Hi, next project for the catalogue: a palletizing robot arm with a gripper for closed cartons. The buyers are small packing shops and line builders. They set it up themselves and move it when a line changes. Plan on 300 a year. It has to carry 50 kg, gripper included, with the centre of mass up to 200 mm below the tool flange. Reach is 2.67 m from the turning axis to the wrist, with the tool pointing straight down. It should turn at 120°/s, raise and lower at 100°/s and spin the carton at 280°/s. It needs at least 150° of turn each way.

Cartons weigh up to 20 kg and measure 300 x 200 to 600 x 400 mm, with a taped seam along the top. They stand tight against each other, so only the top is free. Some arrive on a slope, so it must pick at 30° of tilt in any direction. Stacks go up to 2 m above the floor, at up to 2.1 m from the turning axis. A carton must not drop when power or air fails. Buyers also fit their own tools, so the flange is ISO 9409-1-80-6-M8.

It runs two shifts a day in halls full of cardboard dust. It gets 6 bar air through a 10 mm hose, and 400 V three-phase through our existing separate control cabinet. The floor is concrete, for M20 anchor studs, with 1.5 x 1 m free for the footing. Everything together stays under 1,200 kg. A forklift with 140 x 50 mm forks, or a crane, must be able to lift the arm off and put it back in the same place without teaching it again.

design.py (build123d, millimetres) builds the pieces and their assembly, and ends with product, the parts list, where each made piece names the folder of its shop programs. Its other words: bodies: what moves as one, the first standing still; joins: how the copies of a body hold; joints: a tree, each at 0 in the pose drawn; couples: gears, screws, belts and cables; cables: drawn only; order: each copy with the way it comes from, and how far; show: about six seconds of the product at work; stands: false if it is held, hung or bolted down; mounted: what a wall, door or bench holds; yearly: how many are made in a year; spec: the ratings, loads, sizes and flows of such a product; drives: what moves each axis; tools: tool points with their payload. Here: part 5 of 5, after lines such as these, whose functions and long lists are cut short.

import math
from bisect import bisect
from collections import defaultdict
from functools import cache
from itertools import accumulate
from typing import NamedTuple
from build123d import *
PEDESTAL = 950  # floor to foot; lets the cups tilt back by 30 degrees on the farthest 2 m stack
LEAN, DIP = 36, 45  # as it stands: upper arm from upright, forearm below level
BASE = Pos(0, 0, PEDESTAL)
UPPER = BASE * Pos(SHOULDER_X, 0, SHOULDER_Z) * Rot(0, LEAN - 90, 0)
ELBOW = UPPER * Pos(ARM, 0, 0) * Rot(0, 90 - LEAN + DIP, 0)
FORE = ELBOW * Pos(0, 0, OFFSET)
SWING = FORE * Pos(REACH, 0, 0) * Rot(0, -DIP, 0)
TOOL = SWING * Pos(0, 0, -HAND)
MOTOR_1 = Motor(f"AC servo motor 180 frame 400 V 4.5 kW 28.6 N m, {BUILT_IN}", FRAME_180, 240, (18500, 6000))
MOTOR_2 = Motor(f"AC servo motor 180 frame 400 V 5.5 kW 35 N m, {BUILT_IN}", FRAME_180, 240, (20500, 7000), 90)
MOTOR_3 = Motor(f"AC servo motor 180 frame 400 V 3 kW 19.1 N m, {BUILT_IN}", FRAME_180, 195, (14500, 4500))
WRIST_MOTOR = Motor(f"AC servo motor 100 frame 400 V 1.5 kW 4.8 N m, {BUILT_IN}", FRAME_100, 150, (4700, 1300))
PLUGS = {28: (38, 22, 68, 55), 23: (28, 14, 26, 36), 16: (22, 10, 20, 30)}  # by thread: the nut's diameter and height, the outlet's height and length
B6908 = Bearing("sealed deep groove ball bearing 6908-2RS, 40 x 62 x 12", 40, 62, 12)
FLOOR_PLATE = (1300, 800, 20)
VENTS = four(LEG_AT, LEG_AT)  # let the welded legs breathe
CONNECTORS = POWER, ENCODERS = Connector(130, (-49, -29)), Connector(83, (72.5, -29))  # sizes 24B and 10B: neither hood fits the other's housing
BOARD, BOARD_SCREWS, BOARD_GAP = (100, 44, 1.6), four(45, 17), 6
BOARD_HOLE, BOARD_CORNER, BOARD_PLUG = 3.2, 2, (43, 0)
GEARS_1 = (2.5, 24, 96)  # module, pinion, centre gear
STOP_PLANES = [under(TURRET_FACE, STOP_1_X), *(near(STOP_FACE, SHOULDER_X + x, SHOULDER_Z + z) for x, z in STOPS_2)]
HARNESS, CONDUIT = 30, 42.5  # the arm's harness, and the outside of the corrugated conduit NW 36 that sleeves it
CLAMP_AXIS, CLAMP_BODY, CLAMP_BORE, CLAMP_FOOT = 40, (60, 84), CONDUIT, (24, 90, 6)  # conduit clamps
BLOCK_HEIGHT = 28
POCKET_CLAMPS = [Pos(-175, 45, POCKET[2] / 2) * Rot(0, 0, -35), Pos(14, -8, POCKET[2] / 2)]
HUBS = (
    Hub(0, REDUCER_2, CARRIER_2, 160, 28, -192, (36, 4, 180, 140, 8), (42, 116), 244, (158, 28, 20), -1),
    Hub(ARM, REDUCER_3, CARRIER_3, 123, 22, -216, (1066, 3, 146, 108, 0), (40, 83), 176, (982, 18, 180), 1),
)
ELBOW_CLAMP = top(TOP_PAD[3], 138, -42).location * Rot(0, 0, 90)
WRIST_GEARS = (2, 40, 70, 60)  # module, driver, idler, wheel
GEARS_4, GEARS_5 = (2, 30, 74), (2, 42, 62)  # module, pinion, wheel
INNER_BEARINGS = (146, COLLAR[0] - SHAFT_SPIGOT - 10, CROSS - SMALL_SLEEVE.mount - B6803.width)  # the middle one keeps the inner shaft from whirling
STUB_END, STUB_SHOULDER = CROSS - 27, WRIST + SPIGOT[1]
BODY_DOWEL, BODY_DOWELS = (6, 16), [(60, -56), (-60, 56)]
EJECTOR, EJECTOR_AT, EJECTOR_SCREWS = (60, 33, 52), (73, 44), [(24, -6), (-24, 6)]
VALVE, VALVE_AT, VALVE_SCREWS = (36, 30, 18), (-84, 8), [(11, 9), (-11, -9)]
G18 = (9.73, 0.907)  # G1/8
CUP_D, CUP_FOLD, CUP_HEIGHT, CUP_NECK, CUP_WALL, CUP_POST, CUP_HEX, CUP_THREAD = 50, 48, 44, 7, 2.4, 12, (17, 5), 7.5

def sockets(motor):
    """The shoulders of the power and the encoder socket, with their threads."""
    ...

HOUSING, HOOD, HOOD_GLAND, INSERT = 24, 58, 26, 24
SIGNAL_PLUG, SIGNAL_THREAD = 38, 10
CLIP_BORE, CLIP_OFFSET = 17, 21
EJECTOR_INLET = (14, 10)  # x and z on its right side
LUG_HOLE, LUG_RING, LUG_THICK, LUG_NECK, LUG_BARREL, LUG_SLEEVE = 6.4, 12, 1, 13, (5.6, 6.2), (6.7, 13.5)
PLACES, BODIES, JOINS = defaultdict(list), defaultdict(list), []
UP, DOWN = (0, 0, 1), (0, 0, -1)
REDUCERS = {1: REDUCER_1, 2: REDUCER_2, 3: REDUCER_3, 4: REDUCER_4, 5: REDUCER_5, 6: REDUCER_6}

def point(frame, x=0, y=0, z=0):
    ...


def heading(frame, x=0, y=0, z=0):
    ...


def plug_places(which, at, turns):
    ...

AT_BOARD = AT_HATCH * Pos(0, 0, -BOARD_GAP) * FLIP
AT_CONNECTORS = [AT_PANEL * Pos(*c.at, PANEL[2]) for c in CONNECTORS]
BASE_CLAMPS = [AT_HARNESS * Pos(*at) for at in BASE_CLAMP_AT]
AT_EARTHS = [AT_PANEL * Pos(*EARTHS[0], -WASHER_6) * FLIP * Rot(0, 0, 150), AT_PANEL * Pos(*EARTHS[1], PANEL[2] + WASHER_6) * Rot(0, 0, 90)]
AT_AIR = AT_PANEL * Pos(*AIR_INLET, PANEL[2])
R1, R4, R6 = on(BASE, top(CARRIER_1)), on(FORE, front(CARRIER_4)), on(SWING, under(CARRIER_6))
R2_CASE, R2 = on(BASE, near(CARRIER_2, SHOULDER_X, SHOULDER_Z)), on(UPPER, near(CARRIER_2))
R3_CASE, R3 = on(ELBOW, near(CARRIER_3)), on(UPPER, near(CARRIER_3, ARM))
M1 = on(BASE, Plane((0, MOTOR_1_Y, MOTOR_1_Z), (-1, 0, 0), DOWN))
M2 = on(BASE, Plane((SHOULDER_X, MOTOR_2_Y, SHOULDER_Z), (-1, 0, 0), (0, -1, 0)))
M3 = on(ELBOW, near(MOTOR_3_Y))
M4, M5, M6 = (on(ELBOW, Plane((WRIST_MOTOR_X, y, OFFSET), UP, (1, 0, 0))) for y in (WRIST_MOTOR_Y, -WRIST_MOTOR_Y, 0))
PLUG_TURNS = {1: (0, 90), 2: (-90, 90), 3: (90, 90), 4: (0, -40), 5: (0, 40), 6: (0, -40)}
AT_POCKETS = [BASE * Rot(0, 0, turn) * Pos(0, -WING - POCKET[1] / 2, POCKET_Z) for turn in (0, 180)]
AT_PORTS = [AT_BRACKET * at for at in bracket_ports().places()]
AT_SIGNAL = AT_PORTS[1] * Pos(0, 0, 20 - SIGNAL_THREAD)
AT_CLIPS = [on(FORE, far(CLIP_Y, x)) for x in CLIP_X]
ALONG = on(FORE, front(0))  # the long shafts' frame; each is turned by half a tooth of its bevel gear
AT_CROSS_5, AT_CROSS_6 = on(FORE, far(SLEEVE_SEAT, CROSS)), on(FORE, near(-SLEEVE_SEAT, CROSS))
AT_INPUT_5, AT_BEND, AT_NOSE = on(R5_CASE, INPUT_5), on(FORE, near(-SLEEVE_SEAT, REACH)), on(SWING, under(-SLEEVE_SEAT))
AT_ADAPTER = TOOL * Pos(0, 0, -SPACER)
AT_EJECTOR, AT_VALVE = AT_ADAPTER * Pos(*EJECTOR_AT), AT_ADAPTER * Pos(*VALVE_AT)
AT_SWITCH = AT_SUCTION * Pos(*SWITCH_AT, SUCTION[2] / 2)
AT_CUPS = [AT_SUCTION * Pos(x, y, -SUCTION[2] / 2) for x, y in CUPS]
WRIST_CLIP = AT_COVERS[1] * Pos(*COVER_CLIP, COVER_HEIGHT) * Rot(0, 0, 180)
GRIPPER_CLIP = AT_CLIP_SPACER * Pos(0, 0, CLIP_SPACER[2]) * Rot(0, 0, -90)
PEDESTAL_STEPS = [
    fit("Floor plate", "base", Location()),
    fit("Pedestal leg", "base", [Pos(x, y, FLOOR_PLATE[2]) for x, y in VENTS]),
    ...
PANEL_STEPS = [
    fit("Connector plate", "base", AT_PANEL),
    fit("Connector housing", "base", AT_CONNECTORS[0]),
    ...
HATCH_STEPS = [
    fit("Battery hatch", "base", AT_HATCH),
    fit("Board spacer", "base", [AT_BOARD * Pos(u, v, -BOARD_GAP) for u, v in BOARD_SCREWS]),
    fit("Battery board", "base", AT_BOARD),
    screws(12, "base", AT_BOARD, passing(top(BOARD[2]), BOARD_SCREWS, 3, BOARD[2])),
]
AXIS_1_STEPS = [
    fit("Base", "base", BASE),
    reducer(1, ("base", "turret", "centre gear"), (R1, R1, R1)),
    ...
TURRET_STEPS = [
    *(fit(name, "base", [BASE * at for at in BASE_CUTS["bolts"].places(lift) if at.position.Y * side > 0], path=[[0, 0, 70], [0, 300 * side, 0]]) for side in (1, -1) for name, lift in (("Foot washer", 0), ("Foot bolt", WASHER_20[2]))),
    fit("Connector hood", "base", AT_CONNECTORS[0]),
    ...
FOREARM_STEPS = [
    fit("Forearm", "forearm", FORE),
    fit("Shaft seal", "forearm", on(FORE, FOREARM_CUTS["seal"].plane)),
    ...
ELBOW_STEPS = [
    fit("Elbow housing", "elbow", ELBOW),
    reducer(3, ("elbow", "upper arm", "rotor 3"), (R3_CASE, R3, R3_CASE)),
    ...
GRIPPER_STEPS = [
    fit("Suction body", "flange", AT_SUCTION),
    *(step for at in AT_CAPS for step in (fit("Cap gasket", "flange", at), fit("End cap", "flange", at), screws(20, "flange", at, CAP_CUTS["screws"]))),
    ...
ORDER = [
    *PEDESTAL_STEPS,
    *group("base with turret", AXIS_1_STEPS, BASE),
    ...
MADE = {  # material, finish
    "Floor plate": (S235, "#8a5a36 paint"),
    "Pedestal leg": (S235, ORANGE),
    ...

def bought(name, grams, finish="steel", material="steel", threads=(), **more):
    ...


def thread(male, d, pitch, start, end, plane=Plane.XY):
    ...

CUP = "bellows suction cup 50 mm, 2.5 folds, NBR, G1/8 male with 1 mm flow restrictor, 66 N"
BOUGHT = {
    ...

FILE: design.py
    "Vacuum switch": bought("vacuum switch with red lamp, G1/8, 24 V PNP", 45, "#d8304c plastic", "PA6", [thread(True, *G18, 0, -CUP_THREAD)]),
    "Cup fitting": bought(CUP, 12, "nickel", "brass", [thread(True, *G18, 0, CUP_THREAD)]),
    "Bellows cup": bought(CUP, 10, "black rubber", "rubber NBR", flexible=True),
}


def hinge(name, parent, body, at, axis=UP, reach=None):
    return {"name": name, "type": "hinge", "on": parent, "moves": body, "at": point(at), "axis": heading(at, *axis), **({"range": list(reach)} if reach else {})}


def mesh(follows, drive, ratio, *between, **more):
    return {"follows": follows, "drive": drive, "ratio": ratio, "between": list(between), **more}


def in_reducer(follows, axis):
    return mesh(follows, f"axis {axis}", REDUCERS[axis].ratio, f"Reducer {axis} input-1", f"Reducer {axis} carrier-1", unit=True)


def drive(axis, by, rated, peak, speed, **more):
    name, number = by
    return {"joint": f"axis {axis}", "by": [f"{name} case-{number}", f"{name} rotor-{number}"], "rated": rated, "peak": peak, "speed": speed, "brake": True, **more}


ACROSS = (0, 1, 0)
DRIVER, IDLE, WHEEL = WRIST_GEARS[1:]
JOINTS = [
    hinge("axis 1", "base", "turret", R1, UP, (-170, 170)),
    hinge("axis 2", "turret", "upper arm", R2, DOWN, (-80 - LEAN, 135 - LEAN)),
    hinge("axis 3", "upper arm", "elbow", R3, DOWN, (-169, 71)),
    hinge("axis 4", "elbow", "forearm", R4, UP, (-180, 180)),
    hinge("axis 5", "forearm", "swing", SWING, ACROSS, (-120 - DIP, 120 - DIP)),
    hinge("axis 6", "swing", "flange", R6, UP, (-360, 360)),
    hinge("centre gear", "turret", "centre gear", R1),
    hinge("rotor 1", "turret", "rotor 1", M1, DOWN),
    hinge("rotor 2", "turret", "rotor 2", M2, DOWN),
    hinge("rotor 3", "elbow", "rotor 3", M3, DOWN),
    hinge("wheel 4", "elbow", "wheel 4", R4),
    hinge("rotor 4", "elbow", "rotor 4", M4),
    hinge("input 5", "forearm", "input 5", AT_INPUT_5),
    hinge("idler 5", "forearm", "idler 5", PLACES["Idler pin"][0]),
    hinge("cross shaft 5", "forearm", "cross shaft 5", AT_CROSS_5),
    hinge("tube shaft", "forearm", "tube shaft", ALONG * Pos(0, 0, STUB_SHOULDER + B6908.width)),
    hinge("rotor 5", "elbow", "rotor 5", M5),
    hinge("input 6", "swing", "input 6", AT_NOSE),
    hinge("bend shaft", "forearm", "bend shaft", AT_BEND),
    hinge("idler 6", "forearm", "idler 6", PLACES["Idler pin"][1]),
    hinge("cross shaft 6", "forearm", "cross shaft 6", AT_CROSS_6),
    hinge("inner shaft", "forearm", "inner shaft", ALONG * Pos(0, 0, INNER_BEARINGS[2])),
]
# The wrist's shafts run through axes 4 and 5, so their gears also roll when those turn, and the controller adds that to motors 5 and 6.
# Rotor 5 also follows axis 4, and the bend shaft and all behind it axis 5; each couple names its main drive only
COUPLES = [
    in_reducer("centre gear", 1),
    mesh("rotor 1", "centre gear", -GEARS_1[2] / GEARS_1[1], "Pinion 1-1", "Centre gear-1"),
    in_reducer("rotor 2", 2),
    in_reducer("rotor 3", 3),
    in_reducer("wheel 4", 4),
    mesh("rotor 4", "wheel 4", -GEARS_4[2] / GEARS_4[1], "Pinion 4-1", "Wheel 4-1"),
    in_reducer("input 5", 5),
    mesh("idler 5", "input 5", -WHEEL / IDLE, "Idler gear-1", "Wrist wheel-1"),
    mesh("cross shaft 5", "idler 5", -IDLE / DRIVER, "Wrist pinion-1", "Idler gear-1"),
    mesh("tube shaft", "cross shaft 5", 1, "Tube shaft bevel gear-1", "Large bevel gear-1"),
    mesh("rotor 5", "tube shaft", -GEARS_5[2] / GEARS_5[1], "Pinion 5-1", "Wheel 5-1"),
    in_reducer("input 6", 6),
    mesh("bend shaft", "input 6", -1, "Small bevel gear-4", "Small bevel gear-3"),
    mesh("idler 6", "bend shaft", -WHEEL / IDLE, "Idler gear-2", "Wrist wheel-2"),
    mesh("cross shaft 6", "idler 6", -IDLE / DRIVER, "Wrist pinion-2", "Idler gear-2"),
    mesh("inner shaft", "cross shaft 6", 1, "Small bevel gear-1", "Small bevel gear-2"),
]
SPIGOTS = ("Rear hub-1", "Steady ring-1", "Steady ring-1", "Front stub-1")
# Every screw goes in with medium thread locker, and the flanges of gear rooms that have no O-ring with anaerobic sealant; neither is listed
JOINS += [
    *([f"Pedestal leg-{k + 1}", plate_name, "weld"] for k in range(len(VENTS)) for plate_name in ("Floor plate-1", "Top plate-1")),
    *([f"Shaft tube-{k // 2 + 1}", spigot, "press"] for k, spigot in enumerate(SPIGOTS)),
    *([f"Cross pin-{k + 1}", spigot, "press"] for k, spigot in enumerate(SPIGOTS)),
    ["Foot dowel-1", "Top plate-1", "press"],
    ["Diamond pin-1", "Top plate-1", "press"],
    ["Wrist dowel-1", "Forearm-1", "press"],
    ["Tool dowel-1", "Adapter plate-1", "press"],
    ["Tool dowel-2", "Tool spacer-1", "press"],
    *([f"Body dowel-{k + 1}", "Suction body-1", "press"] for k in range(len(BODY_DOWELS))),
    ["Inner ring 6816-1", "Centre gear-1", "press"],
    ["Outer ring 6803-1", "Steady ring-1", "press"],
    ["Outer ring 6803-3", "Front stub-1", "press"],
    ["Outer ring 6812-1", "Swinging body-1", "press"],
    ["Shaft seal-1", "Forearm-1", "press"],
    ["Cable bush-1", "Cable tube-1", "press"],
    ["Stop pin-1", "Base-1", "press"],
    *([f"Stop-{k + 1}", "Turret-1", "press"] for k in range(len(STOP_PLANES))),
    *([f"Stop buffer-{k + 1}", f"Stop-{k + 1}", "press"] for k in range(len(STOP_PLANES))),
]


def via(body, frame, at, way):
    return [body, point(frame, *at), heading(frame, *Vector(way).normalized())]


def lead(d, *through, finish="black rubber"):
    return {"d": d, "finish": finish, "through": list(through)}


def from_plug(body, which, at, axis, k):
    """Where a lead leaves a motor's power (0) or encoder (1) plug."""
    outlet, length = PLUGS[sockets(which)[k][1]][2:]
    return via(body, plug_places(which, at, PLUG_TURNS[axis])[k], (length, 0, outlet), (1, 0, 0))


def in_clamp(body, at, end, way=1):
    return via(body, at, (end * CLAMP_BODY[1] / 2, 0, CLAMP_AXIS), (way, 0, 0))


def turret(at, way):
    return via("turret", BASE, at, way)


def base(at, way):
    return via("base", BASE, at, way)


def elbow(at, way):
    return via("elbow", ELBOW, at, way)


def in_clip(body, at, side, way=1):
    return [via(body, at, (end * way, CLIP_OFFSET - side * way, CLIP_BORE / 2 + 2.5), (way, 0, 0)) for end in (-8, 8)]


def to_gripper(side):
    """The way of the air hose and of the signal cable beside it. One loop follows axis 4; the other, between the clips on wrist and gripper, all of axis 5 and a full turn of axis 6 each way."""
    return [
        via("elbow", FORE, (350 + side, 100, 140), (0.5, 1, -0.2)),
        via("forearm", FORE, (345 + side, 250, 70), (-0.1, 0.2, -1)),
        via("forearm", FORE, (385, 170 + side, -25), (0.7, -1, -0.1)),
        *(spot for at in AT_CLIPS for spot in in_clip("forearm", at, side)),
        via("forearm", FORE, (920, 150, side - 28), (1, 0.15, 0)),
        *in_clip("forearm", WRIST_CLIP, side, -1),
        via("swing", TOOL, (88 + side, 235, 75), (0.35, 0.9, -1)),
        via("swing", TOOL, (25, 350 + side, -65), (-1, 0.15, -0.75)),
        via("swing", TOOL, (-140, 265 + side, -168), (-1, -1.3, -0.4)),
        via("flange", TOOL, (-222 - side, 80, -182), (-0.1, -1, 0.15)),
        *in_clip("flange", GRIPPER_CLIP, side),
    ]


def from_insert(k, x, y=0):
    return via("base", AT_CONNECTORS[k], (x, y, -INSERT), DOWN)


def from_lug(at):
    return via("base", at, (LUG_NECK + LUG_BARREL[1] - 1, 0, LUG_BARREL[0] / 2), (1, 0, 0))


def up_axis_1(u, v, x, y):
    """A lead of motor 1 or 2: at (u, v) in its clamp, round a slack loop in the base, and loosely up the cable tube at (x, y)."""
    return [
        *(via("base", BASE_CLAMPS[1], (end * CLAMP_BODY[1] / 2, u, CLAMP_AXIS + v), (1, 0, 0)) for end in (-1, 1)),
        base((20, 155 + u, 45 + v), (1, 0.15, 0)),
        base((150 + u, 80, 45 + v), (0, -1, 0)),
        base((80, -u, 70 + v), (-1, 0, 0.4)),
        turret((x, y, 165), UP),
        turret((x, y, 435), UP),
    ]


def to_plug(*plug):
    body, at, way = from_plug(*plug)
    return [body, at, [-v for v in way]]


GREY = "#7c8486 plastic"
CLAMPS = [AT_POCKETS[0] * at * Pos(0, 0, BLOCK_HEIGHT) for at in POCKET_CLAMPS]
SHOULDER_CLAMP, ARM_CLAMP, TOP_CLAMP = UPPER * HUBS[0].clamp_at, UPPER * HUBS[1].clamp_at, ELBOW * ELBOW_CLAMP
BASE_SPLICE, ELBOW_SPLICE = in_clamp("base", BASE_CLAMPS[0], -1), in_clamp("elbow", TOP_CLAMP, 1, -1)

# Electrics. The controller stands in its own cabinet, 3 x 400 V 50 Hz 10 kVA; its emergency stop and gate switch open two contactors and drop the brakes. A spring shuts the gate's lock and current opens it.
#   400 V servo drives, through the power connector: motor 1 12 A (held to a peak of 22), motor 2 14 A (30), motor 3 8 A (13), on its nine 40 A contacts and 4 mm2 to plugs M28;
#     wrist motors 4, 5 and 6 3.5 A (10), on nine 16 A contacts and 1.5 mm2 to plugs M23; protective earth to each motor and to the earth studs
#   24 V 5 A, brake outputs of the drives: six spring brakes, 0.9 or 0.5 A each, on the twelve 10 A contacts, a pair in each power lead
#   5 V 1 A, encoder inputs of the drives: six absolute encoders, shielded pairs through the encoder connector to plugs M16, which fit no power socket
#   3.6 V 0.3 mA, the battery board's two lithium cells: either keeps the encoders' turn counts while the other is changed at the hatch, with the power off
#   24 V 1 A, input and output board: air valve and release valve (outputs) and vacuum switch (input), through the encoder connector, the signal socket and the gripper's cable
#   Air, 6 bar: union in the connector plate, harness, union at the elbow, valve, ejector. Without current the valve is open and the carton stays held; without air the
#     ejector's non-return valve shuts and the switch stops the arm. To let go, the valve shuts and the release valve lets air into the cups
# The ejector draws 53 l/min at -60 kPa, so the four middle cups may lie open on a seam. The 14 cups pull 924 N. With a factor of two against peeling they hold cartons
#   of 25 kg at 1.8 m/s2 sideways, 12 kg at 6 and 7 kg at 11.7, the fastest swing at full reach; the controller limits its moves so by the carton's mass
# With the full 50 kg it also holds axis 2 to 2.5 and axis 3 to 4.5 rad/s2, which keeps reducer 4 within its tilting moment
# Every lead has 0.95 m or more between its grips either side of axis 1, and twists less than 180 degrees a metre
# Where leads join the arm's harness, their cores run on inside it; they end at the branch here
CABLES = [
    *(
        lead(d, via("base", at, (0, 0, HOUSING + HOOD + HOOD_GLAND), UP), base((-670, y, -50), (-0.45, 0, -1)), base((-735, y, 150 - PEDESTAL), (-0.05, 0, -1)), base((-880, y, d / 2 - PEDESTAL), (-1, 0, 0)), base((-960, y, d / 2 - PEDESTAL), (-1, 0, 0)))
        for d, at, y in zip((24, 18), AT_CONNECTORS, (POWER.at[0], ENCODERS.at[0]))
    ),
    lead(10, via("base", AT_AIR, (0, 0, 20), UP), base((-480, -88, -30), (0, 0, -1)), base((-440, -88, -500), (0, 0, -1)), base((-560, -120, FLOOR_PLATE[2] + 5 - PEDESTAL), (-1, -0.2, 0)), finish="#c9cfc4 plastic"),
    lead(4, from_lug(AT_EARTHS[1]), base((-330, -38, -380), (0.1, 0, -1)), base((-500, -10, -720), (-0.6, 0, -1)), base((-640, 0, FLOOR_PLATE[2] + 2 - PEDESTAL), (-1, 0, 0)), base((-960, 0, 2 - PEDESTAL), (-1, 0, 0))),
    lead(16, from_insert(0, -15), BASE_SPLICE),
    lead(11, from_insert(1, -20), base((-315, 5, 125), (0.4, -1, 0)), BASE_SPLICE),
    lead(10, via("base", AT_AIR, (0, 0, -18), DOWN), BASE_SPLICE, finish="#c9cfc4 plastic"),
    lead(4, from_lug(AT_EARTHS[0]), via("base", AT_EARTHS[0], (LUG_NECK + LUG_SLEEVE[1], 0, LUG_BARREL[0] / 2), (1, 0, 0)), base((-362, -102, 80), (1, 0, 0)), base((-338, -100, 96), UP), via("base", AT_CONNECTORS[0], (-46, 0, -INSERT), UP), finish="#8aa82a plastic"),
    lead(3, via("base", AT_BOARD, (*BOARD_PLUG, BOARD[2] + 8), UP), base((-300, 100, 30), (1, 0, 0)), base((-265, 100, 75), UP), via("base", AT_CONNECTORS[1], (24, 0, -INSERT), UP)),  # its loop lets the hatch come 120 mm out
    *(lead(CONDUIT, in_clamp("base", at, -1), in_clamp("base", at, 1), finish=GREY) for at in BASE_CLAMPS),  # short sleeves that the clamps grip
    lead(
        HARNESS,
        BASE_SPLICE,
        in_clamp("base", BASE_CLAMPS[0], 1),
        turret((0, -9, 180), UP),
        turret((0, -9, 435), UP),
        turret((-105, -25, 545), (-1, -0.25, 0)),
        turret((-240, -105, 494), (-0.5, -1, -0.4)),
        turret((-256, -200, 454), (0.2, -1, -0.25)),
        in_clamp("turret", CLAMPS[0], -1),
    ),
    lead(14, from_insert(0, 20), *up_axis_1(-7.5, 0, -8, 13), turret((-70, 40, 500), (-1, 0.5, 0)), turret((-150, 95, 478), (-1, 1, 0)), to_plug("turret", MOTOR_1, M1, 1, 0)),
    lead(7, from_insert(1, -4), *up_axis_1(0, -10, -20, 4), turret((-45, 25, 540), (-0.4, 0.3, 1)), turret((-76, 48, 640), (0, 0.3, 1)), to_plug("turret", MOTOR_1, M1, 1, 1)),
    lead(14, from_insert(0, 40), *up_axis_1(7.5, 0, 8, 13), turret((-55, 22, 522), (-1, 0.2, 0)), turret((-122, 90, 460), (-0.2, 1, -0.3)), turret((-128, 200, 452), (0, 1, 0)), turret((-70, 272, 455), (1, 0, 0)), turret((88, 272, 460), (1, -0.4, 0.1)), to_plug("turret", MOTOR_2, M2, 2, 0)),
    lead(7, from_insert(1, 8), *up_axis_1(0, 10, 20, 4), turret((-55, 10, 535), (-1, 0.1, 0)), turret((-137, 70, 455), (-0.1, 1, -0.4)), turret((-141, 200, 442), (0, 1, 0)), turret((-70, 285, 445), (1, 0, 0)), turret((190, 312, 455), (1, 0.4, 0.3)), to_plug("turret", MOTOR_2, M2, 2, 1)),
    lead(
        CONDUIT,
        in_clamp("turret", CLAMPS[0], -1),
        in_clamp("turret", CLAMPS[0], 1),
        in_clamp("turret", CLAMPS[1], -1),
        in_clamp("turret", CLAMPS[1], 1),
        turret((216, -319, 426), (1, 0.3, 0)),
        via("upper arm", UPPER, (-17, -268, -70), (1.1, 0.5, 0.3)),
        in_clamp("upper arm", SHOULDER_CLAMP, -1),
        in_clamp("upper arm", SHOULDER_CLAMP, 1),
        finish=GREY,
    ),
    lead(HARNESS, in_clamp("upper arm", SHOULDER_CLAMP, 1), via("upper arm", SHOULDER_CLAMP, (125, 0, CLAMP_AXIS), (1, 0, 0)), via("upper arm", UPPER, (560, -240, 80), (1, 0, 0)), via("upper arm", ARM_CLAMP, (125, 0, CLAMP_AXIS), (-1, 0, 0)), in_clamp("upper arm", ARM_CLAMP, 1, -1)),
    lead(CONDUIT, in_clamp("upper arm", ARM_CLAMP, 1, -1), in_clamp("upper arm", ARM_CLAMP, -1, -1), via("upper arm", UPPER, (1148, -281, -46), (0.7, -0.1, -1)), elbow((160, -262, 200), (0.2, 0.2, 1)), in_clamp("elbow", TOP_CLAMP, -1), in_clamp("elbow", TOP_CLAMP, 1), finish=GREY),
    lead(12, from_plug("elbow", MOTOR_3, M3, 3, 0), elbow((145, 150, -175), (-1, 0.3, -0.2)), elbow((95, 205, -130), (0.1, 0.4, 1)), elbow((135, 205, 20), (0.2, 0, 1)), elbow((135, 182, 240), (0, -0.2, 1)), elbow((138, 90, 345), (0, -1, 0.35)), ELBOW_SPLICE),
    lead(7, from_plug("elbow", MOTOR_3, M3, 3, 1), elbow((105, 236, -140), (1, 0, 0)), elbow((148, 222, -40), (0.1, -0.1, 1)), elbow((146, 186, 240), (0, -0.2, 1)), elbow((146, 90, 348), (0, -1, 0.35)), ELBOW_SPLICE),
    *(lead(8, from_plug("elbow", WRIST_MOTOR, at, axis, 0), *ways, ELBOW_SPLICE) for axis, at, ways in ((4, M4, [elbow((70, 100, 312), (1, 0, 0.9)), elbow((130, 55, 352), (0.4, -1, 0.2))]), (5, M5, [elbow((42, -60, 305), (0.2, 1, 0.5)), elbow((70, 25, 342), (0.7, 1, 0.3)), elbow((112, 44, 356), (1, -0.3, 0))]), (6, M6, [elbow((48, 18, 315), (0.5, 0.5, 1)), elbow((105, 48, 356), (1, 0, 0.1))]))),
    *(lead(6, from_plug("elbow", WRIST_MOTOR, at, axis, 1), *ways, ELBOW_SPLICE) for axis, at, ways in ((4, M4, [elbow((-25, 70, 268), (1, 0, 0.2)), elbow((68, 84, 314), (1, 0, 0.9)), elbow((126, 50, 352), (0.4, -1, 0.2))]), (5, M5, [elbow((-25, -66, 268), (1, 0.2, 0.2)), elbow((40, -20, 312), (0.4, 1, 0.5)), elbow((70, 32, 344), (0.7, 1, 0.3)), elbow((112, 48, 356), (1, -0.3, 0))]), (6, M6, [elbow((-25, -32, 268), (1, 0, 0.2)), elbow((44, 4, 318), (0.5, 0.8, 1)), elbow((105, 42, 356), (1, 0, 0.1))]))),
    *(lead(d, in_clamp("elbow", TOP_CLAMP, 1), via("elbow", at, (0, 0, -18), UP)) for d, at in zip((10, 5), AT_PORTS)),
    lead(10, via("elbow", AT_PORTS[0], (0, 0, 20), UP), *to_gripper(-3), via("flange", AT_VALVE, (-VALVE[0] / 2 - 12, 3, VALVE[2] / 2), (1, 0, 0.1))),
    lead(6, via("elbow", AT_SIGNAL, (0, 0, SIGNAL_PLUG), UP), *to_gripper(5), via("flange", AT_VALVE, (-VALVE[0] / 2, -9, VALVE[2] / 2), (1, 0, 0.1))),
    lead(6, via("flange", AT_VALVE, (8, -5, VALVE[2] + 12), UP), via("flange", AT_ADAPTER, (-66, -22, 52), (0.5, -1, 0)), via("flange", AT_ADAPTER, (0, -58, 16), (1, 0, -0.2)), via("flange", AT_ADAPTER, (70, -35, 10), (1, 1, 0)), via("flange", AT_EJECTOR, (EJECTOR_INLET[0], -EJECTOR[1] / 2 - 12, EJECTOR_INLET[1]), (0, 1, 0))),
    lead(4, via("flange", AT_VALVE, (8, -VALVE[1] / 2, VALVE[2] / 2), (0, -1, 0)), via("flange", AT_ADAPTER, (0, -55, 4), (1, 0, 0)), via("flange", AT_ADAPTER, (55, -25, 6), (0.5, 1, 0)), via("flange", AT_EJECTOR, (-8, -EJECTOR[1] / 2, 10), (0, 1, 0))),
    lead(4, via("flange", AT_VALVE, (0, -VALVE[1] / 2, VALVE[2] / 2), (0, -1, 0)), via("flange", AT_ADAPTER, (0, -60, 5), (1, 0, 0)), via("flange", AT_ADAPTER, (100, -25, 5), (0.7, 1, 0)), via("flange", AT_SWITCH, (0, -13, 22), (0, 1, 0))),
]

product = {
    "name": "Six-axis palletizing robot with suction gripper",
    "yearly": 300,
    "pieces": {**{name: {"folder": name.lower().replace(" ", "_"), "material": material, "finish": finish} for name, (material, finish) in MADE.items()}, **BOUGHT},
    "bodies": dict(BODIES),
    "joins": JOINS,
    "joints": JOINTS,
    "couples": COUPLES,
    "drives": [
        drive(1, ("Motor 1", 1), 2550, 6300, 120),
        drive(2, ("Motor 2", 1), 4400, 11000, 100),
        drive(3, ("Motor 3", 1), 1600, 4000, 110),
        drive(4, ("Wrist motor", 1), 290, 860, 200),
        drive(5, ("Wrist motor", 2), 245, 610, 200, **{"with": "axis 4"}),
        drive(6, ("Wrist motor", 3), 205, 610, 280, **{"with": "axis 4"}),  # and with axis 5
    ],
    "tools": [{"on": "Tool flange-1", "at": point(TOOL), "payload_kg": 50}],
    "cables": CABLES,
    "order": ORDER,
    "show": [
        {"move": {"axis 2": -14, "axis 3": -4, "axis 5": 18}, "seconds": 1},
        {"move": {"axis 1": -90, "axis 6": -90}, "seconds": 1.4},
        {"move": {"axis 2": 16, "axis 3": 12, "axis 5": -28}, "seconds": 1},
        {"move": {"axis 2": -20, "axis 3": -20, "axis 5": 40}, "seconds": 1},
        {"move": {"axis 1": 85, "axis 4": 90, "axis 5": -20, "axis 6": 90}, "seconds": 1.8},
        {"move": {f"axis {k}": 0 for k in REDUCERS}, "seconds": 1.4},
    ],
    "spec": {
        "grams": 990000,
        "volts": 400,
        "mates": [["Tool flange-1", "PCD 80"]],
        "flows": [  # drawn in by the ejector: through a cup's restrictor, and on from behind it
            {"of": "air", "in": point(AT_CUPS[0], z=-CUP_HEX[1]), "out": point(AT_CUPS[0], z=CUP_THREAD - 2), "bore": 0.9},
            {"of": "air", "in": point(AT_CUPS[0], z=CUP_THREAD - 2), "out": point(AT_EJECTOR, z=10), "bore": 3.5},
        ],
    },
    "stands": False,
    "mounted": ["Floor plate-1"],
}
